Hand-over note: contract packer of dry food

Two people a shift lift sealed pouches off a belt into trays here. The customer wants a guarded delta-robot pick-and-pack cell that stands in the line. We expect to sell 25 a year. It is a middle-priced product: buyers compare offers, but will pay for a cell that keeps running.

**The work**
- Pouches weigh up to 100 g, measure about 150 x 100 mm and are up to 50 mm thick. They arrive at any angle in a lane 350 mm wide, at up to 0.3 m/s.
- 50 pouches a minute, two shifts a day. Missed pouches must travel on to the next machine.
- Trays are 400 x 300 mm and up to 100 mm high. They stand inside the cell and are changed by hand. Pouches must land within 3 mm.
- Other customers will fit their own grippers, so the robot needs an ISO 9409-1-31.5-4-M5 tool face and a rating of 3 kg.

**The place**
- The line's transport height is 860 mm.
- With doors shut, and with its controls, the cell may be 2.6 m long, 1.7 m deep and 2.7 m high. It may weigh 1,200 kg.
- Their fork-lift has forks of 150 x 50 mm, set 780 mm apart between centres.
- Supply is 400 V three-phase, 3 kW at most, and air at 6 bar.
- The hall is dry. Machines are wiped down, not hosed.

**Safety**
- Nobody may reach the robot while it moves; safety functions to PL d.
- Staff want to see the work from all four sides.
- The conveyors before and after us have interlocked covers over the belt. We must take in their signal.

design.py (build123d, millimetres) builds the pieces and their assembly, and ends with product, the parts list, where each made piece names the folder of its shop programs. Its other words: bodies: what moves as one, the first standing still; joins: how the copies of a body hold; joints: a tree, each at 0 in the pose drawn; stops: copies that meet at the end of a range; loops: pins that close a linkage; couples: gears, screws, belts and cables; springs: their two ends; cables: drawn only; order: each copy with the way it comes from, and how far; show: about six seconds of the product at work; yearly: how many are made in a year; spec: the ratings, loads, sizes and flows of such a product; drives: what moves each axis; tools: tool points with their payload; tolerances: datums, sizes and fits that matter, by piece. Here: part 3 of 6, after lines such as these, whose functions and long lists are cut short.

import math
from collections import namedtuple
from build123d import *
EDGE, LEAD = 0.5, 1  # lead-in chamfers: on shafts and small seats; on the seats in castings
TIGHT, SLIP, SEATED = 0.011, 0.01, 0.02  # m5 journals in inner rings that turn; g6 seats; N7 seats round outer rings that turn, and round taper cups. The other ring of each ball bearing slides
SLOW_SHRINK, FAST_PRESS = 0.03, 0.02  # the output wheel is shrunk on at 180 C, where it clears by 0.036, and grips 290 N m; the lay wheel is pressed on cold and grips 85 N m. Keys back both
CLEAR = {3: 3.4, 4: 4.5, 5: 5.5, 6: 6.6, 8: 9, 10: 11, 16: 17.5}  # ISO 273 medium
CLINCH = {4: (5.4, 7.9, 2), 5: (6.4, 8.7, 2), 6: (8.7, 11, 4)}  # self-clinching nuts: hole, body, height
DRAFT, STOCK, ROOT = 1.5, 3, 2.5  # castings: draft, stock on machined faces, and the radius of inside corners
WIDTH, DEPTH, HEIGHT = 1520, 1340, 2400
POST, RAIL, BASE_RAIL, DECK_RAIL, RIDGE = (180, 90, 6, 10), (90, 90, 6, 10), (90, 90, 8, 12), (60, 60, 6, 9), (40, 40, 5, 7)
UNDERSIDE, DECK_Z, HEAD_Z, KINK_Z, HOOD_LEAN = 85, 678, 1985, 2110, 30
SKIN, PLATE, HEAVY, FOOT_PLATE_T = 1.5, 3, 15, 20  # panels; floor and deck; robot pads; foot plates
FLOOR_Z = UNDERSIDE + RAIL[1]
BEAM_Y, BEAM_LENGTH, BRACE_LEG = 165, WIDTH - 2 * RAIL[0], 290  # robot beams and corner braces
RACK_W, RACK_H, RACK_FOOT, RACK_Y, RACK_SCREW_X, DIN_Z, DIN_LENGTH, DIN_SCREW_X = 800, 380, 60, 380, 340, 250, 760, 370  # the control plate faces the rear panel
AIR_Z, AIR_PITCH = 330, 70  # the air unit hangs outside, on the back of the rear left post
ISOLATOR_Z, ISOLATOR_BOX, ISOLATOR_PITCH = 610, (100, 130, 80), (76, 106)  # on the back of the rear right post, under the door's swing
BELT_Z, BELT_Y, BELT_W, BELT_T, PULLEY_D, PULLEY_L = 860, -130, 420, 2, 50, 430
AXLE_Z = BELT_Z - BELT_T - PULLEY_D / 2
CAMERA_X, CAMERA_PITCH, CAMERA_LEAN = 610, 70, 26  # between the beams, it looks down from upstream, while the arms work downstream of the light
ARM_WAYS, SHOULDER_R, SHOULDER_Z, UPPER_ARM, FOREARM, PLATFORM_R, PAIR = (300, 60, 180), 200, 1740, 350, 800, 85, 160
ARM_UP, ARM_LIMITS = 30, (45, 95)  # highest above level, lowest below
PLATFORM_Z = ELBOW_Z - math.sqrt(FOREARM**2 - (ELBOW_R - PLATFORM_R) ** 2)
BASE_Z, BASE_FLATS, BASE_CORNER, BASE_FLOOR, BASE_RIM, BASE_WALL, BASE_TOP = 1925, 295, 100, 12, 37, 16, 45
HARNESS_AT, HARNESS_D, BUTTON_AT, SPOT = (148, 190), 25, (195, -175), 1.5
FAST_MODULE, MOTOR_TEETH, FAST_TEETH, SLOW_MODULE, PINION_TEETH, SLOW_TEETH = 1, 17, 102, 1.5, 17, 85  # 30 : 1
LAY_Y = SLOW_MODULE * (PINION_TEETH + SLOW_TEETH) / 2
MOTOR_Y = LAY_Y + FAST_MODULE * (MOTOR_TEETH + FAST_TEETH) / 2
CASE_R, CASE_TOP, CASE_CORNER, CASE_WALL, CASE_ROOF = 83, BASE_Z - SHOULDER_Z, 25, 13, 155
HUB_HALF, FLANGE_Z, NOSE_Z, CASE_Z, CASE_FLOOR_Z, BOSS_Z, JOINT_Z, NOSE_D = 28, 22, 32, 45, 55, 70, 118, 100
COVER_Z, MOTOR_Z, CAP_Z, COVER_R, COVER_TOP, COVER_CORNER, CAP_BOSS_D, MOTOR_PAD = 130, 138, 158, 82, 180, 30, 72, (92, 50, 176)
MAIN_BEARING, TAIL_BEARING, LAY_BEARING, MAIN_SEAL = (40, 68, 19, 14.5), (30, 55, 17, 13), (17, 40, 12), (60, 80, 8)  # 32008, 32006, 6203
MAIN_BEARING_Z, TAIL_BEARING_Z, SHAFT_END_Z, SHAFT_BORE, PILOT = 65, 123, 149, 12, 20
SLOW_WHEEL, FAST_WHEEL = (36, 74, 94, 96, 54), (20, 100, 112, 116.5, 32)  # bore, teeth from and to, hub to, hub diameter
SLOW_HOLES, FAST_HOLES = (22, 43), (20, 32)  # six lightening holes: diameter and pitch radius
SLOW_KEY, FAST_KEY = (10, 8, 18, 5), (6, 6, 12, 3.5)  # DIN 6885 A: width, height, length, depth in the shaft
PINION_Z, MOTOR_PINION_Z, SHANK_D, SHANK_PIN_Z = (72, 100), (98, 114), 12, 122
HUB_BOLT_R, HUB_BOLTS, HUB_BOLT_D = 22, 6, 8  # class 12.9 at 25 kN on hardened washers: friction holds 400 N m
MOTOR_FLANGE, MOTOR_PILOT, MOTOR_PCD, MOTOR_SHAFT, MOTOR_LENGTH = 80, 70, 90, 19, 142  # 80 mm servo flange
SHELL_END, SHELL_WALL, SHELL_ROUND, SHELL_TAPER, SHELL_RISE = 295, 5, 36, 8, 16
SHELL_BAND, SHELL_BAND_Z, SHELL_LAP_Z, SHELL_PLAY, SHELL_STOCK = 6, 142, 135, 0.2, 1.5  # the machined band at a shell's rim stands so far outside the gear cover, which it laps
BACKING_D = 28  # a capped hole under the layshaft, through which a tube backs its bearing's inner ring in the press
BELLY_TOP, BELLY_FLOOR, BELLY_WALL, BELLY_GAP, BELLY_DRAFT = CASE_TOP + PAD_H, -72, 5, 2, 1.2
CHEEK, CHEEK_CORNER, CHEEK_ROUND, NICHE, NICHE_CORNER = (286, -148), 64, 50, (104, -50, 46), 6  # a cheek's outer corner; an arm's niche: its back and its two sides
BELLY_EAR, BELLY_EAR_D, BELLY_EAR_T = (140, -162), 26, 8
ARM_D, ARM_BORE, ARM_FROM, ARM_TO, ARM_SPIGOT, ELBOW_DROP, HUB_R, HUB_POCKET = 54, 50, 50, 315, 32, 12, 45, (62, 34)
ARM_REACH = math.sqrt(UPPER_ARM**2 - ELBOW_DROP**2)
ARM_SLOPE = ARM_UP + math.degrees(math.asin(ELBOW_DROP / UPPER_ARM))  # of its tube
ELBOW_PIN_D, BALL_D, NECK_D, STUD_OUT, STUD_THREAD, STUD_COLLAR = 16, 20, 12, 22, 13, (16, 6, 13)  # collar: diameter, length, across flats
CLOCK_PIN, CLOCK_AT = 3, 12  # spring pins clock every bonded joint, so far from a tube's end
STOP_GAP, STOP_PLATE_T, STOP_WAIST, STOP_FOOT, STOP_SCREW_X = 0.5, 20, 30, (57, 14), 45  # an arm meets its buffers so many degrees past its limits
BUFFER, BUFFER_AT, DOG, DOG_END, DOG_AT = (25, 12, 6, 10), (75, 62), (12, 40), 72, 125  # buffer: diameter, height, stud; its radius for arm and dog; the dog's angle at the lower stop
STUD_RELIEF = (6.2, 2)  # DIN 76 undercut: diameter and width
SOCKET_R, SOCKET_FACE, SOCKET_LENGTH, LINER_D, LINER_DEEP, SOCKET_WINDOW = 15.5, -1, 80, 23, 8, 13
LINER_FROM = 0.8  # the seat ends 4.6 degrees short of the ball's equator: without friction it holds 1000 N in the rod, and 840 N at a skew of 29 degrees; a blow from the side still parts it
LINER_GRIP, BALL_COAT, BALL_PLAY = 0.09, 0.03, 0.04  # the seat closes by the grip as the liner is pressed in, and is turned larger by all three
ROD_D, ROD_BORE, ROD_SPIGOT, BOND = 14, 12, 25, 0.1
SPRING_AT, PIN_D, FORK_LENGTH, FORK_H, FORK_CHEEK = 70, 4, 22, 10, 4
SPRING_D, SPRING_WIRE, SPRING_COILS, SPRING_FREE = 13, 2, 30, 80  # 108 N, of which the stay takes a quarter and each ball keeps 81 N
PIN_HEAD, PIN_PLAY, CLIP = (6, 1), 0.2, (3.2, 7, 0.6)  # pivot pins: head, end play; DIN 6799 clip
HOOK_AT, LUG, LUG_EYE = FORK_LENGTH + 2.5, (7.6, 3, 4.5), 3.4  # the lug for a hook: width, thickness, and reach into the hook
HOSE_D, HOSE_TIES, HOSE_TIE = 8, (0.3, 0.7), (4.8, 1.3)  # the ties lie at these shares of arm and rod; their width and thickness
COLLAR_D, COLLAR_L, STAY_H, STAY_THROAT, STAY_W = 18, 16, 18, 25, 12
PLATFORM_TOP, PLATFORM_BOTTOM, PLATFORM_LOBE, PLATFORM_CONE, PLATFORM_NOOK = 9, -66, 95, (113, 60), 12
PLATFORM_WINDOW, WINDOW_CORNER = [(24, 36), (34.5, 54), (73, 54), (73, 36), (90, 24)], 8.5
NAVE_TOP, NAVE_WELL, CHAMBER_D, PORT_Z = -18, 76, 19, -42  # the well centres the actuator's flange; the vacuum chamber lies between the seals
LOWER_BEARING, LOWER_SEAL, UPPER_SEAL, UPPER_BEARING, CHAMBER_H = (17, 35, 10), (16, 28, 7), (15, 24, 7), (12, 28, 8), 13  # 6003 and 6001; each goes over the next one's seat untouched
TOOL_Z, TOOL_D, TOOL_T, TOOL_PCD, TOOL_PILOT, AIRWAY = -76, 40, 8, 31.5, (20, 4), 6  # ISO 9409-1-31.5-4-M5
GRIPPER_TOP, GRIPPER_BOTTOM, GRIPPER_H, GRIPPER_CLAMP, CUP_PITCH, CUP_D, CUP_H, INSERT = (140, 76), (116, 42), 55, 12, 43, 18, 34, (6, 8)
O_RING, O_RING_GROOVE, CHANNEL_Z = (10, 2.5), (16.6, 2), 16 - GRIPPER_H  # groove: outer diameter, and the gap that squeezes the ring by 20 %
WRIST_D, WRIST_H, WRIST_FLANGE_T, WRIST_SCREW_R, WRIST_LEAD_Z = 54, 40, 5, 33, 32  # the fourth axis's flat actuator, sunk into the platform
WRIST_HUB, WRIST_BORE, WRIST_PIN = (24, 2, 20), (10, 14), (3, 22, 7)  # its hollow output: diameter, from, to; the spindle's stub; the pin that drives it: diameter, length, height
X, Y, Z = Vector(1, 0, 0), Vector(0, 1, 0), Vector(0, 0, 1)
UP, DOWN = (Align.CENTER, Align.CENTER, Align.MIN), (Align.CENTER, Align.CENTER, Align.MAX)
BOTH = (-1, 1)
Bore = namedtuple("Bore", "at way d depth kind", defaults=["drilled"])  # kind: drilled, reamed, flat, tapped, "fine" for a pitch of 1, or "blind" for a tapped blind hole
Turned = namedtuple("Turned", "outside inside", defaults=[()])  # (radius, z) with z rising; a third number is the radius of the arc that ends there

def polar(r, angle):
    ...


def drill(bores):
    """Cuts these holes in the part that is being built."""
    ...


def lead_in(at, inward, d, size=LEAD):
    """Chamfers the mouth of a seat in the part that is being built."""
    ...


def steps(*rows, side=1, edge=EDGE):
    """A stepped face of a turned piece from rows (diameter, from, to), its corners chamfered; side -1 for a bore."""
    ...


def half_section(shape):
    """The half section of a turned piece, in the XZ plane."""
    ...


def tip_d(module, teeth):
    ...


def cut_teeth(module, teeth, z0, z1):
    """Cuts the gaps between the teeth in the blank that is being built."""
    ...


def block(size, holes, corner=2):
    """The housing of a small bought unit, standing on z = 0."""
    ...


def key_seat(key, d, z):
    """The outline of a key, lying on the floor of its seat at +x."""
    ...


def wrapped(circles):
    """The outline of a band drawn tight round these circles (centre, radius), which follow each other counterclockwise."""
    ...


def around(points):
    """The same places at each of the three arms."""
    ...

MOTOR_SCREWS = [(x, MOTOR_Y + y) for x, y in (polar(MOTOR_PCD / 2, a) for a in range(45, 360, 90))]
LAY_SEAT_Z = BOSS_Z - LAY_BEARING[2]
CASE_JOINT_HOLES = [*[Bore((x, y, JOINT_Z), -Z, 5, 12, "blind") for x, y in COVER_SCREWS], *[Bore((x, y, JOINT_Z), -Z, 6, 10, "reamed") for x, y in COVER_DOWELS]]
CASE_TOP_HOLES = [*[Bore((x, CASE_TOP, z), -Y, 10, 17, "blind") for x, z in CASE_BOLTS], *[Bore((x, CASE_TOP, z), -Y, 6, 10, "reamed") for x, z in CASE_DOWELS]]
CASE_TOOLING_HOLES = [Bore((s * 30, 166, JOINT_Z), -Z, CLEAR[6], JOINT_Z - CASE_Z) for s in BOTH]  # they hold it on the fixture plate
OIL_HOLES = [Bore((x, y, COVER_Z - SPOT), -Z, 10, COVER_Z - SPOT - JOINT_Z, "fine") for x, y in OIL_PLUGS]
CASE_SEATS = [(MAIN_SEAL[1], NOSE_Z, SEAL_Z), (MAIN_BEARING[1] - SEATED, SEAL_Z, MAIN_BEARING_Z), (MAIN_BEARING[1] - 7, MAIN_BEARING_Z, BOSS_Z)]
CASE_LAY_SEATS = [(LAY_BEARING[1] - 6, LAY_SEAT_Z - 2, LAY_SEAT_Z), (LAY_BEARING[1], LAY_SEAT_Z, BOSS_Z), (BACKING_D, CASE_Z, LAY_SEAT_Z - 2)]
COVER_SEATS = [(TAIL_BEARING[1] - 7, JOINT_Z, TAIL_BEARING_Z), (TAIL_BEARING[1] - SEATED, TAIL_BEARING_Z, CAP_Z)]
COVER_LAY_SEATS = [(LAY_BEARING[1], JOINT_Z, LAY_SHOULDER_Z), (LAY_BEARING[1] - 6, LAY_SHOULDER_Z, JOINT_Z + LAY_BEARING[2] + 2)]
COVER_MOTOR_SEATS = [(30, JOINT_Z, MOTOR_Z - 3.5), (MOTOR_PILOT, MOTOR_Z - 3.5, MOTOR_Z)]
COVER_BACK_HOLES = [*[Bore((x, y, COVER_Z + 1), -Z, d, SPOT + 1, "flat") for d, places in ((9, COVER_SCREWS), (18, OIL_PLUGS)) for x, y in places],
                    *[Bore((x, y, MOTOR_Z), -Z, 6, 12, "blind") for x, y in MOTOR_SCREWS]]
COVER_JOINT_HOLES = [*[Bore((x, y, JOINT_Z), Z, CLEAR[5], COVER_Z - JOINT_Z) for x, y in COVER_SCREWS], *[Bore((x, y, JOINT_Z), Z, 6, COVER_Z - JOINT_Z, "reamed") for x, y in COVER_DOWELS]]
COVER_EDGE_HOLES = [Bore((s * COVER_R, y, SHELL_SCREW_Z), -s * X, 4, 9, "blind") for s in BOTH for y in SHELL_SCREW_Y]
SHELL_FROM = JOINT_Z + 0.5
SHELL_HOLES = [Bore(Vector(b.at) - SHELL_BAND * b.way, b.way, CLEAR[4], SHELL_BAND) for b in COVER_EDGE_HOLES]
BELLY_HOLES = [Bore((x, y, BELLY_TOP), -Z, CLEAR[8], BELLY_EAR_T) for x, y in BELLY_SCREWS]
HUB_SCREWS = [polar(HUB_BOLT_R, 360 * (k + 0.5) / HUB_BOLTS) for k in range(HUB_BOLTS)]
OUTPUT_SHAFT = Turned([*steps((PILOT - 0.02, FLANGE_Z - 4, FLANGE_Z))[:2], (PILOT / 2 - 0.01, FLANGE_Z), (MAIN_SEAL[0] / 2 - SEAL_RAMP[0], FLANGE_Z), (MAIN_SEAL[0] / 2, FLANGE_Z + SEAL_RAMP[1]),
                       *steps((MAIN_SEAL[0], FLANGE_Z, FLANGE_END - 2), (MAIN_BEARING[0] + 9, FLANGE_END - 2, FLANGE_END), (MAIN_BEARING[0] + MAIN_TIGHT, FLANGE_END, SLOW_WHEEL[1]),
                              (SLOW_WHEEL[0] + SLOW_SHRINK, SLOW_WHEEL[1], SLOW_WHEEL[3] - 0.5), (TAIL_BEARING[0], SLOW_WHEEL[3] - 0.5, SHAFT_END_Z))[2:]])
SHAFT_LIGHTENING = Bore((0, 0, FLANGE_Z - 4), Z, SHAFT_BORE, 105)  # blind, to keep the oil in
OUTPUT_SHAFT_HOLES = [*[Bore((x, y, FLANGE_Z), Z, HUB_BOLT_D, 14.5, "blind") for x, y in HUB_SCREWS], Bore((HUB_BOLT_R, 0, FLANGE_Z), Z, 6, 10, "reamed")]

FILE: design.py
LAYSHAFT = Turned(steps((LAY_BEARING[0] + TIGHT, LAY_SEAT_Z, BOSS_Z), (21, BOSS_Z, PINION_Z[0]), (tip_d(SLOW_MODULE, PINION_TEETH), *PINION_Z),
                        (FAST_WHEEL[0] + FAST_PRESS, PINION_Z[1], FAST_WHEEL[3]), (LAY_BEARING[0] + TIGHT, FAST_WHEEL[3], JOINT_Z + LAY_BEARING[2])))
SHANK_FIT = SHANK_D - 0.03  # it slides into the motor's shaft on retaining compound, so that no press loads the motor's bearings
MOTOR_PINION = Turned(steps((tip_d(FAST_MODULE, MOTOR_TEETH), *MOTOR_PINION_Z), (SHANK_FIT, MOTOR_PINION_Z[1], MOTOR_PINION_Z[1] + 18)))
SHANK_HOLE = [Bore((-SHANK_D / 2, 0, SHANK_PIN_Z), X, 4, SHANK_D)]
SPACER = Turned(steps((42, SLOW_WHEEL[3], TAIL_BEARING_Z - 7), (37, TAIL_BEARING_Z - 7, TAIL_BEARING_Z)), steps((TAIL_BEARING[0] + 0.1, SLOW_WHEEL[3], TAIL_BEARING_Z), side=-1))
SLOW_KEY_Z, FAST_KEY_Z = (SLOW_WHEEL[1] + SLOW_WHEEL[3]) / 2, (FAST_WHEEL[1] + FAST_WHEEL[3]) / 2


def housing_outline(r, top, corner, z, rise=0):
    """Round below the shoulder axis and square above it."""
    with BuildSketch(Plane.XY.offset(z)) as outline:
        with BuildLine():
            FilletPolyline((r, rise), (r, top), (-r, top), (-r, rise), radius=corner)
            ThreePointArc((-r, rise), (0, rise - r), (r, rise))
        make_face()
    return outline.sketch


def seats(rows, y):
    """Bores a stepped seat, parallel to the shoulder axis, in the part that is being built."""
    drill([Bore((0, y, z0), Z, d, z1 - z0) for d, z0, z1 in rows])


def case_casting(stock):
    """As cast, with this much stock on the joint face and the bosses, and always at least STOCK on the top."""
    lean = math.tan(math.radians(DRAFT))
    with BuildPart() as case:
        extrude(housing_outline(CASE_R + stock * lean, CASE_TOP + STOCK + 2 + stock * lean, CASE_CORNER + stock * lean, JOINT_Z + stock), amount=JOINT_Z + stock - CASE_Z, dir=-Z, taper=DRAFT)
        fillet(case.faces().sort_by(Axis.Z)[0].edges(), 8)
        with Locations((0, 0, CASE_Z)):
            Cone(NOSE_D / 2 - (CASE_Z - NOSE_Z + stock) * lean, NOSE_D / 2, CASE_Z - NOSE_Z + stock, align=DOWN)
        inside = CASE_R - CASE_WALL
        extrude(housing_outline(inside + stock * lean, CASE_ROOF + stock * lean, CASE_CORNER + stock * lean, JOINT_Z + stock), amount=JOINT_Z + stock - CASE_FLOOR_Z, dir=-Z, taper=DRAFT, mode=Mode.SUBTRACT)
        fillet(case.faces().filter_by(Plane.XY).filter_by_position(Axis.Z, CASE_FLOOR_Z - 1, CASE_FLOOR_Z + 1).edges(), 4)
        for d, y in ((MAIN_BEARING[1] + 18, 0), (LAY_BEARING[1] + 16, LAY_Y)):
            with Locations((0, y, CASE_FLOOR_Z)):
                Cone(d / 2, d / 2 - (BOSS_Z + stock - CASE_FLOOR_Z) * lean, BOSS_Z + stock - CASE_FLOOR_Z, align=UP)
        for z in (CASE_Z, CASE_FLOOR_Z):
            fillet([wire.edge() for wire in case.faces().filter_by(Plane.XY).filter_by_position(Axis.Z, z - 1, z + 1)[0].inner_wires()], ROOT)
    return case.part


def make_gear_case():
    with BuildPart() as case:
        add(case_casting(0))
        split(bisect_by=Plane((0, CASE_TOP, 0), z_dir=Y), keep=Keep.BOTTOM)
        seats(CASE_SEATS, 0)
        seats(CASE_LAY_SEATS, LAY_Y)
        for d, start, end in CASE_SEATS[:2]:
            lead_in((0, 0, start), Z, d)
        lead_in((0, LAY_Y, BOSS_Z), -Z, LAY_BEARING[1])
        lead_in((0, LAY_Y, CASE_Z), Z, BACKING_D)
        drill(CASE_JOINT_HOLES + CASE_TOP_HOLES + CASE_TOOLING_HOLES)
    return case.part


def cover_casting(stock):
    """As cast, with this much stock on the joint face, the edge, the motor pad and the boss."""
    lean = math.tan(math.radians(DRAFT))
    with BuildPart() as cover:
        extrude(housing_outline(COVER_R + stock, COVER_TOP + stock, COVER_CORNER + stock, JOINT_Z - stock), amount=COVER_Z - JOINT_Z + stock, dir=Z, taper=DRAFT if stock else 0)
        with BuildSketch(Plane.XY.offset(COVER_Z)):
            with Locations((0, (MOTOR_PAD[1] + MOTOR_PAD[2]) / 2)):
                RectangleRounded(MOTOR_PAD[0], MOTOR_PAD[2] - MOTOR_PAD[1], 8)
        extrude(amount=MOTOR_Z + stock - COVER_Z, taper=DRAFT)
        with Locations((0, 0, COVER_Z)):
            Cone(CAP_BOSS_D / 2, CAP_BOSS_D / 2 - (CAP_Z + stock - COVER_Z) * lean, CAP_Z + stock - COVER_Z, align=UP)
        fillet([edge for wire in cover.faces().filter_by(Plane.XY).sort_by(Axis.Z)[1].inner_wires() for edge in wire.edges()], ROOT)
    return cover.part


def make_gear_cover():
    with BuildPart() as cover:
        add(cover_casting(0))
        seats(COVER_SEATS, 0)
        seats(COVER_LAY_SEATS, LAY_Y)
        seats(COVER_MOTOR_SEATS, MOTOR_Y)
        lead_in((0, 0, CAP_Z), -Z, COVER_SEATS[1][0])
        lead_in((0, LAY_Y, JOINT_Z), Z, LAY_BEARING[1])
        lead_in((0, MOTOR_Y, MOTOR_Z), -Z, MOTOR_PILOT, EDGE)
        drill(COVER_BACK_HOLES + COVER_JOINT_HOLES + COVER_EDGE_HOLES + OIL_HOLES)
    return cover.part


def make_output_shaft():
    with BuildPart() as shaft:
        revolve(half_section(OUTPUT_SHAFT), Axis.Z)
        extrude(key_seat(SLOW_KEY, SLOW_WHEEL[0], SLOW_KEY_Z), amount=SLOW_KEY[1], mode=Mode.SUBTRACT)
        drill([SHAFT_LIGHTENING, *OUTPUT_SHAFT_HOLES])
    return shaft.part


def make_layshaft():
    with BuildPart() as shaft:
        revolve(half_section(LAYSHAFT), Axis.Z)
        cut_teeth(SLOW_MODULE, PINION_TEETH, *PINION_Z)
        extrude(key_seat(FAST_KEY, FAST_WHEEL[0], FAST_KEY_Z), amount=FAST_KEY[1], mode=Mode.SUBTRACT)
    return shaft.part


def make_motor_pinion():
    with BuildPart() as pinion:
        revolve(half_section(MOTOR_PINION), Axis.Z)
        cut_teeth(FAST_MODULE, MOTOR_TEETH, *MOTOR_PINION_Z)
        drill(SHANK_HOLE)
    return pinion.part


def wheel_blank(size, module, teeth):
    bore, z0, z1, z2, hub = size
    return Turned([(tip_d(module, teeth) / 2, z0), (tip_d(module, teeth) / 2, z1), (hub / 2, z1), (hub / 2, z2)], steps((bore, z0, z2), side=-1))


def wheel_holes(size, holes):
    return [Bore((*polar(holes[1], a), size[2]), -Z, holes[0], size[2] - size[1]) for a in range(30, 360, 60)]


def keyway_to(size, key):
    return size[0] / 2 - key[3] + key[1] + 0.3


def gear_wheel(size, module, teeth, holes, key):
    with BuildPart() as wheel:
        revolve(half_section(wheel_blank(size, module, teeth)), Axis.Z)
        drill(wheel_holes(size, holes))
        with Locations((keyway_to(size, key) / 2, 0, size[1])):
            Box(keyway_to(size, key), key[0], size[3] - size[1], align=UP, mode=Mode.SUBTRACT)
        cut_teeth(module, teeth, size[1], size[2])
    return wheel.part


def make_output_wheel():
    return gear_wheel(SLOW_WHEEL, SLOW_MODULE, SLOW_TEETH, SLOW_HOLES, SLOW_KEY)


def make_lay_wheel():
    return gear_wheel(FAST_WHEEL, FAST_MODULE, FAST_TEETH, FAST_HOLES, FAST_KEY)


def make_bearing_spacer():
    """It is faced to suit at assembly, which sets the preload of the two taper bearings."""
    with BuildPart() as spacer:
        revolve(half_section(SPACER), Axis.Z)
    return spacer.part


def make_servo_case():
    """Flange at z = 0; then stator, holding brake and resolver cover."""
    with BuildPart() as motor:
        add(block((MOTOR_FLANGE, MOTOR_FLANGE, 10), [Bore((x, y - MOTOR_Y, 0), Z, CLEAR[6], 10) for x, y in MOTOR_SCREWS], 5))
        Cylinder(MOTOR_PILOT / 2, 3, align=DOWN)
        with BuildSketch():
            Rectangle(MOTOR_FLANGE - 2, MOTOR_FLANGE - 2)
            with PolarLocations(MOTOR_PCD / 2 + 5, 4, start_angle=45):
                Circle(12, mode=Mode.SUBTRACT)
        extrude(amount=84)
        Cylinder(37, 116, align=UP)
        Cylinder(27, MOTOR_LENGTH, align=UP)
        with Locations((SHOULDER_R - HARNESS_AT[0] - 2, -2, HARNESS_AT[1] - MOTOR_Z)):
            Box(24, 30, 44)  # sockets for power with brake, and resolver
        drill([Bore((0, 0, -3), Z, MOTOR_SHAFT + 0.1, 120)])
    return motor.part


def make_servo_shaft():
    end = MOTOR_PINION_Z[1] - MOTOR_Z
    with BuildPart() as shaft:
        revolve(half_section(Turned(steps((MOTOR_SHAFT, end, 116.9)))), Axis.Z)
        drill([Bore((0, 0, end), Z, SHANK_D, 20), Bore((-MOTOR_SHAFT, 0, SHANK_PIN_Z - MOTOR_Z), X, 4, 2 * MOTOR_SHAFT)])
    return shaft.part


def shell_outline(out, z):
    """The gear cover's outline, so much larger."""
    return housing_outline(COVER_R + out, COVER_TOP + out, COVER_CORNER + out, z)


def shell_body(wall):
    """The motor shell's outside, or with a wall the room in it: from the gear cover it narrows and rounds off."""
    out = SHELL_PLAY - SHELL_STOCK + SHELL_WALL - wall
    end = out - (SHELL_END - wall - SHELL_FROM) * math.tan(math.radians(BELLY_DRAFT))
    with BuildPart() as body:
        loft([shell_outline(out, SHELL_FROM), housing_outline(COVER_R + end - SHELL_TAPER, COVER_TOP + end, 2 * COVER_CORNER + end, SHELL_END - wall, SHELL_RISE)], ruled=True)
        fillet(body.faces().sort_by(Axis.Z)[-1].edges(), SHELL_ROUND - wall)
    return body.part

def shell_outside(stock):
    """Solid, with this much stock on its band."""
    with BuildPart() as shell:
        add(shell_body(0))
        extrude(shell_outline(SHELL_BAND + stock, SHELL_FROM), amount=SHELL_BAND_Z - SHELL_FROM, dir=Z, taper=DRAFT if stock else 0)
    return shell.part


def harness_slot():
    """In the shell's top and open to its rim, so that the shell comes off while the motor's leads stay in place."""
    x, end, r = SHOULDER_R - HARNESS_AT[0], HARNESS_AT[1], HARNESS_D / 4
    with BuildPart() as slot:
        with BuildSketch(Plane.XZ.offset(-BELLY_TOP)):
            with BuildLine():
                Polyline((x - r, end), (x - r - 2, SHELL_FROM), (x + r + 2, SHELL_FROM), (x + r, end))
                ThreePointArc((x + r, end), (x, end + r - 0.5), (x - r, end))
            make_face()
        extrude(amount=30, dir=-Y)
    return slot.part


def make_motor_shell():
    with BuildPart() as shell:
        add(shell_outside(0))
        add([shell_body(SHELL_WALL), harness_slot()], mode=Mode.SUBTRACT)
        extrude(shell_outline(SHELL_PLAY, SHELL_FROM), amount=SHELL_LAP_Z - SHELL_FROM, dir=Z, mode=Mode.SUBTRACT)
        drill(SHELL_HOLES)
    return shell.part


def belly_saddle(r, start, end):
    """A body round a gear case, of radius r under its axis, between two places along it."""
    lean = math.tan(math.radians(BELLY_DRAFT))
    x, z = polar(r, -BELLY_DRAFT)
    with BuildPart() as saddle:
        with BuildSketch(Plane((SHOULDER_R, end, 0), x_dir=X, z_dir=-Y)):
            with BuildLine():
                Polyline((x, z), (x + (BELLY_TOP - z) * lean, BELLY_TOP), (-x - (BELLY_TOP - z) * lean, BELLY_TOP), (-x, z))
                ThreePointArc((-x, z), (0, -r), (x, z))
            make_face()
        extrude(amount=end - start)
    return saddle.part


def belly_body(wall):
    """The belly's outside, or with a wall the room in it: three rounded cheeks in a pinwheel, each with an arm's niche and a saddle under the gear case."""
    end, height = JOINT_Z - wall, BELLY_TOP - BELLY_FLOOR - wall
    with BuildPart() as lobe:
        with BuildSketch(Plane.XY.offset(BELLY_TOP)) as plan:
            Polygon((-20, CHEEK[1] + wall), (CHEEK[0] - wall, CHEEK[1] + wall), (CHEEK[0] - wall, end), (-20, end), align=None)
            fillet(plan.vertices().sort_by_distance(CHEEK)[0], CHEEK_CORNER - wall)
        extrude(amount=-height, taper=BELLY_DRAFT)
        fillet(lobe.faces().sort_by(Axis.Z)[0].edges().sort_by_distance((*CHEEK, BELLY_FLOOR))[:3], CHEEK_ROUND - wall)
        if not wall:
            add(belly_saddle(CASE_R + BELLY_GAP + BELLY_WALL, NICHE[2] - 1, end + 1))
            split(bisect_by=Plane((0, end, BELLY_TOP), z_dir=Y.rotate(Axis.X, -BELLY_DRAFT)), keep=Keep.BOTTOM)
    with BuildPart() as body:
        with PolarLocations(0, 3):
            add(lobe.part)
        with BuildSketch(Plane.XY.offset(BELLY_TOP)):
            with PolarLocations(0, 3):
                with Locations((NICHE[0] - wall, NICHE[1] - wall)):
                    RectangleRounded(CHEEK[0], NICHE[2] - NICHE[1] + 2 * wall, NICHE_CORNER + wall, align=Align.MIN)
        extrude(amount=-BELLY_TOP - 2 * CASE_R, taper=-BELLY_DRAFT, mode=Mode.SUBTRACT)
    return body.part


def belly_room():
    """The hollow, and the three openings in which the gear cases hang."""
    with BuildPart() as room:
        add(belly_body(BELLY_WALL))
        with PolarLocations(0, 3):
            add(belly_saddle(CASE_R + BELLY_GAP, NOSE_Z, COVER_Z))
    return room.part


def belly_outside():
    with BuildPart() as belly:
        add(belly_body(0))
        with BuildSketch(Plane.XY.offset(BELLY_TOP)):
            with PolarLocations(0, 3):
                with Locations((BELLY_EAR[0], CHEEK[1])):
                    SlotCenterToCenter(2 * (CHEEK[1] - BELLY_EAR[1]), BELLY_EAR_D, rotation=90)
        extrude(amount=-BELLY_EAR_T, taper=DRAFT)
    return belly.part


def make_belly():
    with BuildPart() as belly:
        add(belly_outside())
        add(belly_room(), mode=Mode.SUBTRACT)
        drill(BELLY_HOLES)
    return belly.part


# ---------------------------------------------------------------- Arms: turned about z, which runs along the tube

HUB_NECK = math.sqrt(HUB_R**2 - (ARM_D / 2) ** 2)
SPIGOT_R = (ARM_BORE - BOND) / 2
ARM_HUB = Turned([(0, -HUB_R), (HUB_R, 0, HUB_R), (ARM_D / 2, HUB_NECK, HUB_R), (ARM_D / 2, ARM_FROM), (SPIGOT_R, ARM_FROM), (SPIGOT_R, ARM_FROM + ARM_SPIGOT - 1), (SPIGOT_R - 1, ARM_FROM + ARM_SPIGOT)])
HUB_LIGHTENING = Bore((0, 0, ARM_FROM + ARM_SPIGOT), -Z, 40, 42, "flat")
HUB_WALL = HUB_HALF + FLANGE_Z - HUB_POCKET[1]
HUB_RECESS = Bore((-HUB_HALF, 0, 0), X, MAIN_SEAL[0] + 1, HUB_HALF - FLANGE_Z)
HUB_HOLES = [*[Bore((-FLANGE_Z, y, x), X, CLEAR[HUB_BOLT_D], HUB_WALL) for x, y in HUB_SCREWS], Bore((-FLANGE_Z, 0, HUB_BOLT_R), X, 6, HUB_WALL, "reamed"), Bore((-FLANGE_Z, 0, 0), X, PILOT, HUB_WALL, "reamed")]
TUBE_HIGHEST, TUBE_LOWEST = (s * (limit + STOP_GAP) + ARM_SLOPE - ARM_UP for s, limit in zip((1, -1), ARM_LIMITS))  # the tube's slope at the two buffers
DOG_WAY = Z.rotate(Axis.X, DOG_AT - TUBE_LOWEST)
HUB_SIDE_HOLES = [Bore(HUB_R * DOG_WAY, -DOG_WAY, DOG[0], HUB_R - HUB_POCKET[0] / 2 + 4, "reamed"), Bore((0, SPIGOT_R, ARM_FROM + CLOCK_AT), -Y, CLOCK_PIN, 6)]
CAP_END = ARM_TO - ARM_REACH  # the elbow cap's origin lies level with the balls
ELBOW_CAP = Turned([(SPIGOT_R - 1, CAP_END - ARM_SPIGOT), (SPIGOT_R, CAP_END - ARM_SPIGOT + 1), (SPIGOT_R, CAP_END), (ARM_D / 2, CAP_END), (ARM_D / 2, 8), (ARM_D / 2 - 14, 22, 14)])
CAP_LIGHTENING = Bore((0, 0, CAP_END - ARM_SPIGOT), Z, 44, 52, "flat")
CAP_HOLE = Bore((-ARM_D / 2, ELBOW_DROP, 0), X, ELBOW_PIN_D + BOND, ARM_D)
CAP_PIN_HOLES = [Bore((0, SPIGOT_R, CAP_END - CLOCK_AT), -Y, CLOCK_PIN, 6), Bore((0, ARM_D / 2, 0), -Y, CLOCK_PIN, 10)]
PIN_END = PAIR / 2 - STUD_OUT
ELBOW_PIN = Turned(steps((ELBOW_PIN_D, -PIN_END, PIN_END)))
ELBOW_PIN_HOLES = [Bore((0, 0, s * PIN_END), -s * Z, 8, STUD_THREAD + 3, "blind") for s in BOTH]
ELBOW_CROSS_HOLE = [Bore((0, ELBOW_PIN_D / 2, 0), -Y, CLOCK_PIN, ELBOW_PIN_D)]
THREAD_END = -STUD_OUT - STUD_RELIEF[1]
BALL_NECK = -math.sqrt(BALL_D**2 - NECK_D**2) / 2
BALL_STUD = Turned([(3.2, -STUD_OUT - STUD_THREAD), (4, 0.8 - STUD_OUT - STUD_THREAD), (4, THREAD_END), (STUD_RELIEF[0] / 2, THREAD_END), (STUD_RELIEF[0] / 2, -STUD_OUT),
                    (STUD_COLLAR[0] / 2, -STUD_OUT), (STUD_COLLAR[0] / 2, STUD_COLLAR[1] - STUD_OUT), (NECK_D / 2, STUD_COLLAR[1] - STUD_OUT + 3), (NECK_D / 2, BALL_NECK), (BALL_D / 2, 0, BALL_D / 2), (0, BALL_D / 2, BALL_D / 2)])
SOCKET_NECK = math.sqrt(SOCKET_R**2 - (ROD_D / 2) ** 2)
ROD_SPIGOT_R = (ROD_BORE - BOND) / 2
SOCKET = Turned([(0, -SOCKET_R), (SOCKET_R, 0, SOCKET_R), (ROD_D / 2, SOCKET_NECK, SOCKET_R), (ROD_D / 2, SOCKET_LENGTH), (ROD_SPIGOT_R, SOCKET_LENGTH),
                 (ROD_SPIGOT_R, SOCKET_LENGTH + ROD_SPIGOT - EDGE), (ROD_SPIGOT_R - EDGE, SOCKET_LENGTH + ROD_SPIGOT)])
SOCKET_FLAT = SOCKET_R + 2  # the head is faced off this far along the shank
SOCKET_PIN_HOLE = [Bore((0, -ROD_D / 2, SPRING_AT), Y, PIN_D, ROD_D, "reamed"), Bore((0, -ROD_SPIGOT_R, SOCKET_LENGTH + CLOCK_AT), Y, CLOCK_PIN, ROD_BORE)]
SEAT_R = (BALL_D + BALL_COAT + BALL_PLAY + LINER_GRIP) / 2
LINER = Turned(steps((LINER_D + LINER_GRIP, LINER_FROM, LINER_DEEP), edge=0.3), [(math.sqrt(SEAT_R**2 - LINER_FROM**2), LINER_FROM), (math.sqrt(SEAT_R**2 - LINER_DEEP**2), LINER_DEEP, SEAT_R)])
COLLAR = Turned(steps((COLLAR_D, -COLLAR_L / 2, COLLAR_L / 2), edge=0.3), steps((ROD_D + BOND, -COLLAR_L / 2, COLLAR_L / 2), side=-1, edge=0.3))
COLLAR_HOLE = [Bore((0, -COLLAR_D / 2, 0), Y, PIN_D, COLLAR_D, "reamed")]
SPRING_LENGTH = PAIR - 2 * HOOK_AT
FORK_W, STAY_FORK_W = (d + 0.6 + 2 * FORK_CHEEK for d in (ROD_D, COLLAR_D))
BUFFER_SEATS = [Plane(Vector(polar(r, slope)) + (d / 2 + BUFFER[1]) * Vector(polar(1, slope + side)), x_dir=Z, z_dir=Vector(polar(1, slope - side)))
                for r, slope, d, side in ((BUFFER_AT[0], TUBE_HIGHEST, ARM_D, 90), (BUFFER_AT[1], DOG_AT, DOG[0], -90))]
ARM_STOP_HOLES = [*[Bore(seat.origin, -seat.z_dir, BUFFER[2], BUFFER[3] + 2, "blind") for seat in BUFFER_SEATS], *[Bore((s * STOP_SCREW_X, CASE_TOP, 0), -Y, CLEAR[8], STOP_FOOT[1]) for s in BOTH]]


def make_arm_hub():
    with BuildPart() as hub:
        revolve(half_section(ARM_HUB), Axis.Z)
        Box(2 * HUB_HALF, 4 * HUB_R, 8 * HUB_R, mode=Mode.INTERSECT)
        drill([Bore((HUB_HALF, 0, 0), -X, *HUB_POCKET), HUB_RECESS, HUB_LIGHTENING, *HUB_HOLES, *HUB_SIDE_HOLES])
        lead_in((-FLANGE_Z, 0, 0), X, PILOT, EDGE)
    return hub.part


def arm_stop_outline():
    arm, dog = ([tuple(seat.origin + s * (BUFFER[0] / 2 + 1) * seat.y_dir)[:2] for s in BOTH] for seat in BUFFER_SEATS)
    low, high = CASE_TOP - STOP_FOOT[1], CASE_TOP
    foot = [(STOP_WAIST, low), (STOP_FOOT[0], low), (STOP_FOOT[0], high)]
    with BuildSketch(Plane.XY.offset(-STOP_PLATE_T / 2)) as outline:
        Polygon(*sorted(dog, key=lambda at: -at[1]), (0, HUB_R + 5), *sorted(arm, key=lambda at: at[1]), *foot, *[(-x, y) for x, y in reversed(foot)], align=None)
        fillet(outline.vertices().filter_by(lambda v: abs(abs(v.X) - STOP_WAIST) + abs(v.Y - low) < 0.01), 6)
    return outline.sketch


def make_arm_stop():
    """It hangs over a hub, x outward and y up from the shoulder axis. One buffer meets the rising arm, which is the home that tells the motor's turn; the other the dog of the falling arm"""
    with BuildPart() as stop:
        extrude(arm_stop_outline(), amount=STOP_PLATE_T, dir=Z)
        drill(ARM_STOP_HOLES)
    return stop.part


def make_buffer():
    d, height, stud, length = BUFFER
    with BuildPart() as buffer:
        revolve(half_section(Turned([*shank(stud, length), (d / 2, 0), (d / 2, height - 1), (d / 2 - 1, height)])), Axis.Z)
    return buffer.part


def round_tube(d, bore, length, holes=()):
    with BuildPart() as tube:
        Cylinder(d / 2, length, align=UP)
        Cylinder(bore / 2, length, align=UP, mode=Mode.SUBTRACT)
        drill(holes)
    return tube.part


def make_arm_tube():
    length = ARM_TO - ARM_FROM
    return round_tube(ARM_D, ARM_BORE, length, [Bore((0, ARM_D / 2, z), -Y, CLOCK_PIN, 6) for z in (CLOCK_AT, length - CLOCK_AT)])


def make_elbow_cap():
    with BuildPart() as cap:
        revolve(half_section(ELBOW_CAP), Axis.Z)
        drill([CAP_LIGHTENING, CAP_HOLE, *CAP_PIN_HOLES])
    return cap.part


def make_elbow_pin():
    with BuildPart() as pin:
        revolve(half_section(ELBOW_PIN), Axis.Z)
        drill(ELBOW_PIN_HOLES + ELBOW_CROSS_HOLE)
    return pin.part


def make_ball_stud():
    with BuildPart() as stud:
        revolve(half_section(BALL_STUD), Axis.Z)
        with Locations(*[(s * (STUD_COLLAR[2] + STUD_COLLAR[0]) / 2, 0, -STUD_OUT) for s in BOTH]):
            Box(STUD_COLLAR[0], STUD_COLLAR[0], STUD_COLLAR[1] + 3, align=UP, mode=Mode.SUBTRACT)  # spanner flats
    return stud.part


def make_socket():
    """The ball's centre is the origin; the ring opens toward -x."""
    with BuildPart() as socket:
        revolve(half_section(SOCKET), Axis.Z)
        with Locations((SOCKET_FACE - SOCKET_R, 0, 0)):
            Box(2 * SOCKET_R, 2 * SOCKET_FLAT, 2 * SOCKET_FLAT, mode=Mode.SUBTRACT)
        drill([Bore((SOCKET_FACE, 0, 0), X, LINER_D, LINER_DEEP - SOCKET_FACE), Bore((0, 0, 0), X, SOCKET_WINDOW, SOCKET_R), *SOCKET_PIN_HOLE])
        lead_in((SOCKET_FACE, 0, 0), X, LINER_D, EDGE)
    return socket.part


def make_liner():
    with BuildPart() as liner:
        revolve(half_section(LINER), Axis.Z)
    return liner.part


def make_rod():
    length = FOREARM - 2 * SOCKET_LENGTH
    return round_tube(ROD_D, ROD_BORE, length, [Bore((0, -ROD_D, z), Y, d, 2 * ROD_D) for d, z in ((CLOCK_PIN, CLOCK_AT), (PIN_D, length / 2), (CLOCK_PIN, length - CLOCK_AT))])


def make_rod_collar():
    with BuildPart() as collar:
        revolve(half_section(COLLAR), Axis.Z)
        drill(COLLAR_HOLE)
    return collar.part


def make_spring_fork():
    """It swings on a pin along y; the spring's hook goes through the eye in its lug."""
    gap = ROD_D + 0.6
    with BuildPart() as fork:
        with BuildSketch(Plane.XZ):
            Circle(FORK_H / 2 + 1)
            Rectangle(FORK_H, FORK_LENGTH, align=(Align.CENTER, Align.MIN))
        extrude(amount=gap / 2 + FORK_CHEEK, both=True)
        fillet(fork.edges().filter_by(Axis.X).group_by(Axis.Z)[-1], 6)
        with BuildSketch(Plane.YZ):
            RectangleRounded(gap, 2 * (FORK_LENGTH - 5), 3)
        extrude(amount=FORK_H, both=True, mode=Mode.SUBTRACT)
        with BuildSketch(Plane.YZ.offset(-LUG[1] / 2)) as lug:
            with Locations((0, FORK_LENGTH)):
                Rectangle(LUG[0], HOOK_AT + LUG[2] - FORK_LENGTH, align=(Align.CENTER, Align.MIN))
            fillet(lug.vertices().group_by(Axis.Y)[-1], 3)
        extrude(amount=LUG[1])
        drill([Bore((0, -gap, 0), Y, PIN_D + 0.3, 2 * gap), Bore((-LUG[1], 0, HOOK_AT - 0.5), X, LUG_EYE, 2 * LUG[1])])
    return fork.part


def make_pivot_pin(width):
    """A headed pin with a groove for its clip; the fork that swings on it lies about z = 0."""
    end = (width + PIN_PLAY) / 2
    groove = end + CLIP[2] + 0.05
    with BuildPart() as pin:
        revolve(half_section(Turned([*steps((PIN_HEAD[0], -end - PIN_HEAD[1], -end), (PIN_D - 0.03, -end, end), (CLIP[0], end, groove), edge=0), *steps((PIN_D - 0.03, groove, groove + 1.5), edge=0.3)])), Axis.Z)
    return pin.part


def make_clip():
    bore, d, t = CLIP
    with BuildPart() as clip:
        add(make_ring(bore, d, t))
        Box(d, 0.84 * bore, t, align=(Align.MIN, Align.CENTER, Align.MIN), mode=Mode.SUBTRACT)
    return clip.part


def make_spring():
    """Its coils as a plain tube, with a hook at each end."""
    mean = SPRING_D - SPRING_WIRE
    with BuildPart() as spring:
        with Locations((0, 0, 0.8 * mean)):
            add(round_tube(SPRING_D, mean - SPRING_WIRE, SPRING_LENGTH - 1.6 * mean))
        with Locations(*[(0, 0, z) for z in (mean / 2, SPRING_LENGTH - mean / 2)]):
            Torus(mean / 2, SPRING_WIRE / 2 - 0.05, rotation=(90, 0, 0))
        Box(2 * SPRING_D, 2 * SPRING_D, SPRING_LENGTH, align=UP, mode=Mode.INTERSECT)
    return spring.part


def hose_rise(d):
    """How far from the axis of a tube of this diameter the pair of hose and lead lies."""
    return math.sqrt((d + HOSE_D) ** 2 - HOSE_D**2) / 2


def make_hose_tie(d):
    """A cable tie round a tube of this diameter, and round the hose and the lead that lie side by side on it, toward +x."""
    width, t = HOSE_TIE
    loop = lambda out: wrapped([((0, 0), d / 2 + out), *[((hose_rise(d), s * HOSE_D / 2), HOSE_D / 2 + out) for s in BOTH]])
    with BuildPart() as tie:
        extrude(loop(t), amount=width / 2, both=True)
        with Locations((-d / 2 - 3, 0, 0)):
            Box(5.6, 8, 7.9)  # its head
        extrude(loop(0), amount=width, both=True, mode=Mode.SUBTRACT)
    return tie.part


def make_rod_stay():
    """The brace across a pair of rods: a fork at each end, its pins along y."""
    gap = COLLAR_D + 0.6
    with BuildPart() as stay:
        with BuildSketch(Plane.XZ):
            SlotCenterToCenter(PAIR, STAY_H, rotation=90)
        extrude(amount=gap / 2 + FORK_CHEEK, both=True)
        with BuildSketch(Plane.YZ):
            with Locations(*[(0, s * PAIR / 2) for s in BOTH]):
                RectangleRounded(gap, 2 * STAY_THROAT, 4)
            with Locations(*[(s * (STAY_W / 2 + 15), 0) for s in BOTH]):
                RectangleRounded(30, PAIR - 2 * STAY_THROAT - 12, 10)
        extrude(amount=STAY_H, both=True, mode=Mode.SUBTRACT)
        drill([Bore((0, -gap, s * PAIR / 2), Y, PIN_D + 0.3, 2 * gap) for s in BOTH])
    return stay.part


# ---------------------------------------------------------------- Platform, fourth axis and gripper

CHAMBER_FROM, CHAMBER_TO = PORT_Z - CHAMBER_H / 2, PORT_Z + CHAMBER_H / 2
LOWER_SHOULDER, UPPER_SHOULDER = PLATFORM_BOTTOM + LOWER_BEARING[2], NAVE_TOP - UPPER_BEARING[2]
PLATFORM_SEATS = [(LOWER_BEARING[1] + 2 * SLIP, PLATFORM_BOTTOM, LOWER_SHOULDER), (LOWER_SEAL[1], LOWER_SHOULDER, CHAMBER_FROM), (CHAMBER_D, CHAMBER_FROM, CHAMBER_TO),
                  (UPPER_SEAL[1], CHAMBER_TO, UPPER_SHOULDER), (UPPER_BEARING[1], UPPER_SHOULDER, NAVE_TOP), (NAVE_WELL, NAVE_TOP, PLATFORM_TOP)]
PLATFORM_BLANK = Turned([(PLATFORM_CONE[1], PLATFORM_BOTTOM), (PLATFORM_CONE[0], -PLATFORM_TOP), (PLATFORM_CONE[0], PLATFORM_TOP)], steps(*PLATFORM_SEATS, side=-1))
PLATFORM_HOLES = [*[Bore(Vector(PLATFORM_R, s * PIN_END, 0).rotate(Axis.Z, a), (-s * Y).rotate(Axis.Z, a), 8, STUD_THREAD + 3, "blind") for a in (0, 120, 240) for s in BOTH]]
PORT_HOLE = [Bore((PLATFORM_WINDOW[0][0], 0, PORT_Z), -X, 10, PLATFORM_WINDOW[0][0] - 8, "fine")]
WRIST_SCREWS = around([polar(WRIST_SCREW_R, 60)])
WRIST_HOLES = [Bore((x, y, NAVE_TOP), -Z, 4, 9, "blind") for x, y in WRIST_SCREWS]
TOOL_SCREWS = [polar(TOOL_PCD / 2, a) for a in range(45, 360, 90)]
STUB_D, STUB_END = WRIST_BORE[0] - 0.2, NAVE_TOP + WRIST_BORE[1]  # it has play in the actuator, which only turns it
LIP_RAMP, TRACK_STEP = 1.5, CHAMBER_FROM + 2  # the lead-in for each seal's lip; the lower track ends under the cross hole
SPINDLE = Turned([*steps((TOOL_D, TOOL_Z, TOOL_Z + TOOL_T), (LOWER_BEARING[0] + 4, TOOL_Z + TOOL_T, PLATFORM_BOTTOM), (LOWER_BEARING[0] + TIGHT, PLATFORM_BOTTOM, LOWER_SHOULDER))[:-2],
                  ((LOWER_BEARING[0] + TIGHT) / 2, LOWER_SHOULDER - LIP_RAMP), (LOWER_SEAL[0] / 2, LOWER_SHOULDER), (LOWER_SEAL[0] / 2, TRACK_STEP - LIP_RAMP), (UPPER_SEAL[0] / 2, TRACK_STEP), (UPPER_SEAL[0] / 2, UPPER_SHOULDER - LIP_RAMP), (UPPER_SEAL[0] / 2 - EDGE, UPPER_SHOULDER),
                  ((UPPER_BEARING[0] + TIGHT) / 2, UPPER_SHOULDER), *steps((UPPER_BEARING[0] + TIGHT, UPPER_SHOULDER, NAVE_TOP - 0.5), (STUB_D, NAVE_TOP - 0.5, STUB_END))[2:]])
SPINDLE_BORES = [Bore((0, 0, TOOL_Z), Z, *TOOL_PILOT, "flat"), Bore((0, 0, TOOL_Z), Z, AIRWAY, PORT_Z + 4 - TOOL_Z)]
SPINDLE_HOLES = [*[Bore((x, y, TOOL_Z), Z, 5, TOOL_T, "tapped") for x, y in TOOL_SCREWS], Bore((TOOL_PCD / 2, 0, TOOL_Z), Z, 5, TOOL_T, "reamed"),
                 Bore((-UPPER_SEAL[0] / 2, 0, PORT_Z), X, 5, UPPER_SEAL[0]), Bore((-WRIST_BORE[0] / 2, 0, NAVE_TOP + WRIST_PIN[2]), X, WRIST_PIN[0], WRIST_BORE[0])]
CUP_X = (-CUP_PITCH, 0, CUP_PITCH)
CUP_HOLES = [Bore((x, 0, -GRIPPER_H), Z, d, depth) for x in CUP_X for d, depth in ((INSERT[0], INSERT[1] + 1), (4, CHANNEL_Z + GRIPPER_H))]


def platform_outline():
    with BuildSketch() as star:
        with PolarLocations(PLATFORM_LOBE / 2, 3):
            Rectangle(PLATFORM_LOBE, 2 * PIN_END)
        fillet(star.vertices().sort_by_distance((0, 0, 0))[:3], PLATFORM_NOOK)
        fillet(star.vertices().sort_by_distance((0, 0, 0))[-6:], 1.5)
    return star.sketch


def platform_windows():
    with BuildSketch() as window:
        Polygon(*[(x, -y) for x, y in PLATFORM_WINDOW], *reversed(PLATFORM_WINDOW), align=None)
        fillet(window.vertices(), WINDOW_CORNER)
    with BuildSketch() as windows:
        with PolarLocations(0, 3):
            add(window.sketch)
    return windows.sketch


def make_platform():
    with BuildPart() as platform:
        revolve(half_section(PLATFORM_BLANK), Axis.Z)
        extrude(platform_outline(), amount=100, both=True, mode=Mode.INTERSECT)
        extrude(platform_windows(), amount=100, both=True, mode=Mode.SUBTRACT)
        drill(PLATFORM_HOLES + PORT_HOLE + WRIST_HOLES)
    return platform.part


def make_spindle():
    with BuildPart() as spindle:
        revolve(half_section(SPINDLE), Axis.Z)
        drill(SPINDLE_BORES + SPINDLE_HOLES)
    return spindle.part


def make_gripper():
    """Its face on the tool flange is z = 0; one channel feeds the three cups."""
    with BuildPart() as gripper:
        for size, z in ((GRIPPER_TOP, 0), (GRIPPER_BOTTOM, -GRIPPER_H)):
            with BuildSketch(Plane.XY.offset(z)):
                SlotOverall(*size)
        loft(ruled=True)
        fillet(gripper.faces().filter_by(Plane.XY).edges(), 4)
        Cylinder(TOOL_PILOT[0] / 2 - 0.15, TOOL_PILOT[1] - 0.4, align=UP)
        with BuildSketch(Plane.XY.offset(TOOL_PILOT[1] - O_RING_GROOVE[1])):
            Circle(O_RING_GROOVE[0] / 2)
            Circle(O_RING[0] / 2, mode=Mode.SUBTRACT)
        extrude(amount=O_RING_GROOVE[1], mode=Mode.SUBTRACT)
        with Locations((0, 0, CHANNEL_Z)):
            Cylinder(AIRWAY / 2 + 1, 2 * CUP_PITCH + AIRWAY, rotation=(0, 90, 0), mode=Mode.SUBTRACT)
        drill([Bore((0, 0, CHANNEL_Z), Z, AIRWAY, GRIPPER_H), Bore((TOOL_PCD / 2, 0, 0), -Z, 5.2, 8), *CUP_HOLES,
               *[Bore((x, y, z), -Z, d, GRIPPER_H) for x, y in TOOL_SCREWS for d, z in ((CLEAR[5], 0), (10.6, -GRIPPER_CLAMP))]])
    return gripper.part


def make_cup_stem():
    with BuildPart() as stem:
        with BuildSketch():
            RegularPolygon(4, 6, major_radius=False)
        extrude(amount=-3)
        Cylinder(2.5, 5, align=UP)
        Cylinder(2.5, 8, align=DOWN)
        Cylinder(1.4, 20, mode=Mode.SUBTRACT)
    return stem.part


def make_cup():
    folds = [(3.7, -3), (3.7, -8), *[(r, -8 - (CUP_H - 5) * k / 7) for k, r in enumerate((CUP_D / 2 - 1, 5.5) * 3, 1)], (CUP_D / 2, -3 - CUP_H)][::-1]
    with BuildPart() as cup:
        revolve(half_section(Turned(folds, [(r - 1.2, z) for r, z in folds])), Axis.Z)
    return cup.part


def make_hose_fitting():
    """Push-in, M10 x 1; its thread points to -z."""
    with BuildPart() as fitting:
        with BuildSketch():
            RegularPolygon(7, 6, major_radius=False)
        extrude(amount=8)
        revolve(half_section(Turned([(5, -8), (5, 8), (6.5, 8), (6.5, 20)])), Axis.Z)
        drill([Bore((0, 0, 20), -Z, HOSE_D, 14), Bore((0, 0, -8), Z, AIRWAY, 28)])
    return fitting.part


def make_wrist_motor():
    """Flat servo with its planetary gear and resolver; its flange stands on z = 0, and its lead leaves toward +x"""
    with BuildPart() as motor:
        revolve(half_section(Turned([*steps((NAVE_WELL - 0.05, 0, WRIST_FLANGE_T)), (WRIST_D / 2, WRIST_FLANGE_T), (WRIST_D / 2, WRIST_H - 3), (WRIST_D / 2 - 6, WRIST_H)])), Axis.Z)
        with Locations((0, 0, WRIST_LEAD_Z)):
            Cylinder(HOSE_D / 2 + 0.8, WRIST_D / 2 + 8, rotation=(0, 90, 0), align=UP)
        drill([Bore((0, 0, 0), Z, UPPER_BEARING[1] + 2, 1), Bore((0, 0, 0), Z, WRIST_HUB[0] + 0.1, WRIST_HUB[2] + 0.1), *[Bore((x, y, 0), Z, CLEAR[4], WRIST_FLANGE_T) for x, y in WRIST_SCREWS]])
    return motor.part


def make_wrist_shaft():
    """The actuator's hollow output, slotted for the spindle's cross pin"""
    with BuildPart() as shaft:
        revolve(half_section(Turned(steps(WRIST_HUB), steps((WRIST_BORE[0], *WRIST_HUB[1:]), side=-1))), Axis.Z)
        Box(WRIST_HUB[0], WRIST_PIN[0], WRIST_PIN[2] + WRIST_PIN[0], align=UP, mode=Mode.SUBTRACT)
    return shaft.part


# ---------------------------------------------------------------- Standard parts

CAP_HEAD = {3: (5.5, 2.5), 4: (7, 3), 5: (8.5, 4), 6: (10, 5), 8: (13, 6), 10: (16, 8)}  # ISO 4762: head, key
BUTTON_HEAD = {4: (7.6, 2.2, 2.5), 5: (9.5, 2.75, 3), 6: (10.5, 3.3, 4)}  # ISO 7380: head, height, key
SCREW_FLANGE, NUT_FLANGE = {4: (9.4, 0.8), 5: (11.8, 1), 6: (13.6, 1.2)}, {5: (11.8, 1, 7.1), 6: (14.2, 1.1, 9.1)}  # ISO 7380-2: diameter, thickness; ISO 7043: and the height of the nut
PLAIN_WASHER, HUB_WASHER = (5.3, 10, 1), (8.4, 16, 1.6)  # ISO 7089 M5 and M8
HEXAGON = {3: (5.5, 2, 2.4), 5: (8, 3.5, 4.7), 6: (10, 4, 5.2), 8: (13, 5.3, 6.8), 16: (24, 10, 14.8), 20: (30, 12.5, 18)}  # ISO 4017 and 4032: across flats, head, nut
NYLOC = {3: 4, 5: 6.2, 6: 7}  # ISO 7040: height over the ring


def hexagon(across, z):
    with BuildSketch(Plane.XY.offset(z)) as outline:
        RegularPolygon(across / 2, 6, major_radius=False)
    return outline.sketch


def shank(d, length):
    return [(d / 2 - 0.4, -length), (d / 2, 0.4 - length), (d / 2, 0)]


def make_cap_screw(d, length):
    head, key = CAP_HEAD[d]
    with BuildPart() as screw:
        revolve(half_section(Turned([*shank(d, length), (head / 2, 0), (head / 2, 0.9 * d), (head / 2 - 0.1 * d, d)])), Axis.Z)
        extrude(hexagon(key, d), amount=-0.55 * d, mode=Mode.SUBTRACT)
    return screw.part


def make_button_screw(d, length):
    head, height, key = BUTTON_HEAD[d]
    with BuildPart() as screw:
        revolve(half_section(Turned([*shank(d, length), (head / 2, 0), (head / 2, 0.15 * height), (0.62 * key, height, 0.55 * head)])), Axis.Z)
        extrude(hexagon(key, height), amount=-0.6 * height, mode=Mode.SUBTRACT)
    return screw.part


def make_flange_screw(d, length):
    (head, height, key), (flange, t) = BUTTON_HEAD[d], SCREW_FLANGE[d]
    with BuildPart() as screw:
        revolve(half_section(Turned([*shank(d, length), (flange / 2, 0), (flange / 2, t), (head / 2, t), (0.62 * key, height)])), Axis.Z)
        extrude(hexagon(key, height), amount=-0.6 * height, mode=Mode.SUBTRACT)
    return screw.part


def make_flange_nut(d):
    flange, t, height = NUT_FLANGE[d]
    with BuildPart() as nut:
        Cylinder(flange / 2, t, align=UP)
        extrude(hexagon(HEXAGON[d][0], 0), amount=d)
        Cylinder(0.47 * HEXAGON[d][0], height, align=UP)
        Hole(d / 2)
    return nut.part


def make_hex_bolt(d, length):
    with BuildPart() as bolt:
        revolve(half_section(Turned(shank(d, length))), Axis.Z)
        extrude(hexagon(HEXAGON[d][0], 0), amount=HEXAGON[d][1])
    return bolt.part


def make_nut(d, across=None, height=None):
    with BuildPart() as nut:
        extrude(hexagon(across or HEXAGON[d][0], 0), amount=height or HEXAGON[d][2])
        Hole(d / 2)
    return nut.part


def make_nyloc_nut(d):
    across, head, height = HEXAGON[d]
    with BuildPart() as nut:
        extrude(hexagon(across, 0), amount=height)
        with Locations((0, 0, height)):
            Cone(0.47 * across, 0.4 * across, NYLOC[d] - height, align=UP)
        Hole(d / 2)
    return nut.part


def make_clinch_nut(d):
    hole, body, height = CLINCH[d]
    with BuildPart() as nut:
        Cylinder(body / 2, height, align=UP)
        Cylinder(hole / 2, 0.9, align=DOWN)
        Hole(d / 2)
    return nut.part


def make_pin(d, length):
    with BuildPart() as pin:
        revolve(half_section(Turned(steps((d, 0, length), edge=0.3))), Axis.Z)
    return pin.part


def make_diamond_pin(d, length, land):
    """Its upper half bears on two lands only, so it takes up the error in the distance to its round mate along x."""
    flank = math.tan(math.radians(60))
    tip = (math.sqrt(d**2 - land**2) + land * flank) / 2
    with BuildPart() as pin:
        add(make_pin(d - SLIP, length))
        with BuildSketch():
            Polygon((tip / flank, 0), (0, tip), (-tip / flank, 0), (0, -tip))
        extrude(amount=length, mode=Mode.INTERSECT)
        add(make_pin(d + TIGHT, length / 2))
    return pin.part


def make_key(key, d):
    with BuildPart() as parallel_key:
        extrude(key_seat(key, d, 0), amount=key[1])
    return parallel_key.part


def make_ring(bore, d, width):
    return round_tube(d, bore, width)


def make_insert():
    with BuildPart() as insert:
        Cylinder(INSERT[0] / 2, INSERT[1], align=DOWN)
        Hole(2.5)
    return insert.part


def make_inner_ring(bearing):
    return make_ring(bearing[0], bearing[0] + 0.32 * (bearing[1] - bearing[0]), bearing[2])


def make_outer_ring(bearing):
    return make_ring(bearing[0] + 0.32 * (bearing[1] - bearing[0]) + 0.6, bearing[1], bearing[2])


def make_taper_cup(bearing):
    """The outer ring of a taper roller bearing, its back on z = 0."""
    bore, d, total, width = bearing
    with BuildPart() as cup:
        revolve(half_section(Turned([(d / 2 - 1, 0), (d / 2, 1), (d / 2, width)], [(d / 2 - 5.5, 0), (d / 2 - 5.5 + 0.27 * width, width)])), Axis.Z)
    return cup.part


def make_taper_cone(bearing):
    """The inner ring with its rollers and cage, its back at the bearing's full width."""
    bore, d, total, width = bearing
    race = lambda z: (d / 2 - 5.55 + 0.27 * z, z)
    with BuildPart() as cone:
        revolve(half_section(Turned([(bore / 2 + 3.5, 0), (bore / 2 + 3.5, 2), race(2), race(width), (bore / 2 + 6.5, total - 2), (bore / 2 + 6.5, total)], [(bore / 2, 0), (bore / 2, total)])), Axis.Z)
    return cone.part


def make_shaft_seal(size):
    """DIN 3760 A; its open side is toward +z."""
    r, outer, width = size[0] / 2, size[1] / 2, size[2]
    with BuildPart() as seal:
        with BuildSketch(Plane.XZ):
            Polygon((outer, 0), (outer, width), (outer - 1.5, width), (outer - 1.5, 2), (r + 2.4, 2), (r + 2.4, width - 0.5), (r + 1.6, width - 0.5), (r, 0.72 * width), (r + 1.5, 2), (r + 1.5, 0), align=None)
        revolve(axis=Axis.Z)
    return seal.part


def make_lock_nut():
    with BuildPart() as nut:  # DIN 981 KM6, M30 x 1.5
        add(make_ring(TAIL_BEARING[0], 45, 7))
        with PolarLocations(22.5, 4):
            Box(4, 5, 14, mode=Mode.SUBTRACT)
    return nut.part


def make_sealing_cap(d):
    with BuildPart() as cap:
        Cylinder(d / 2, 7, align=DOWN)
        drill([Bore((0, 0, -7), Z, d - 4, 5)])
    return cap.part


def make_oil_plug():
    with BuildPart() as plug:
        revolve(half_section(Turned([*shank(10, 8), (7, 0), (7, 3)])), Axis.Z)
        extrude(hexagon(5, 3), amount=-5, mode=Mode.SUBTRACT)
    return plug.part


def make_o_ring(bore, cord):
    with BuildPart() as ring:
        Torus((bore + cord) / 2, cord / 2)
    return ring.part


# ---------------------------------------------------------------- Where each copy stands, what it moves with, and when it goes in

PLACES, BODIES, JOINS, JOINTS, LOOPS, COUPLES, STOPS, SPRINGS, DRIVES, ORDER = {}, {"frame": []}, [], [], [], [], [], [], [], []
OUT, IN, OVER = Rot(90, 0, 0), Rot(-90, 0, 0), Rot(180, 0, 0)  # z toward -y, toward +y, and down
FRONT, RIGHT, REAR, LEFT = (Rot(0, 0, a) * Pos(0, -size / 2, 0) for a, size in ((0, DEPTH), (90, WIDTH), (180, DEPTH), (270, WIDTH)))
ENDS = (FRONT, REAR)
BASE = Pos(0, 0, BASE_Z) * Rot(0, 0, ARM_WAYS[2])
CONVEYOR = Pos(0, BELT_Y, AXLE_Z)
FLOOR = Pos(0, 0, FLOOR_Z + PLATE)
RACK = FLOOR * Pos(0, RACK_Y, 0) * Rot(0, 0, 180)
TOOL = Pos(0, 0, PLATFORM_Z)
ISOLATOR = REAR * Pos((POST[0] - WIDTH) / 2, 0, ISOLATOR_Z) * OUT
AIR_UNIT = REAR * Pos((WIDTH - POST[0]) / 2, 0, AIR_Z) * OUT

CAMERA = Pos(CAMERA_X, RAIL[0] / 2 - BEAM_Y, HEAD_Z + RAIL[1] / 2) * Rot(0, 0, 180) * OUT * Rot(0, 0, CAMERA_LEAN)


def point(place, *at):
    """Kept exact: each forearm is pinned across three times, and these loops close only if their points agree."""
    return [round(v, 10) for v in (place * Pos(*at or (0, 0, 0))).position]


def way(place, direction=Z):
    return [round(v, 10) + 0 for v in (place * Pos(direction)).position - place.position]


def on(at, z, x=None):
    return Location(Plane(at, x_dir=x, z_dir=z))


def copies(piece, places, body="frame"):
    """Sets copies of a piece at these places, and gives their names."""
    places = [places] if isinstance(places, Location) else list(places)
    known = PLACES.setdefault(piece, [])
    names = [f"{piece}-{len(known) + k + 1}" for k in range(len(places))]
    known += places
    BODIES.setdefault(body, []).extend(names)
    return names


def nearest(piece, place):
    """The name of the copy of this piece that stands next to a place."""
    gaps = [(other.position - place.position).length for other in PLACES[piece]]
    return f"{piece}-{gaps.index(min(gaps)) + 1}"
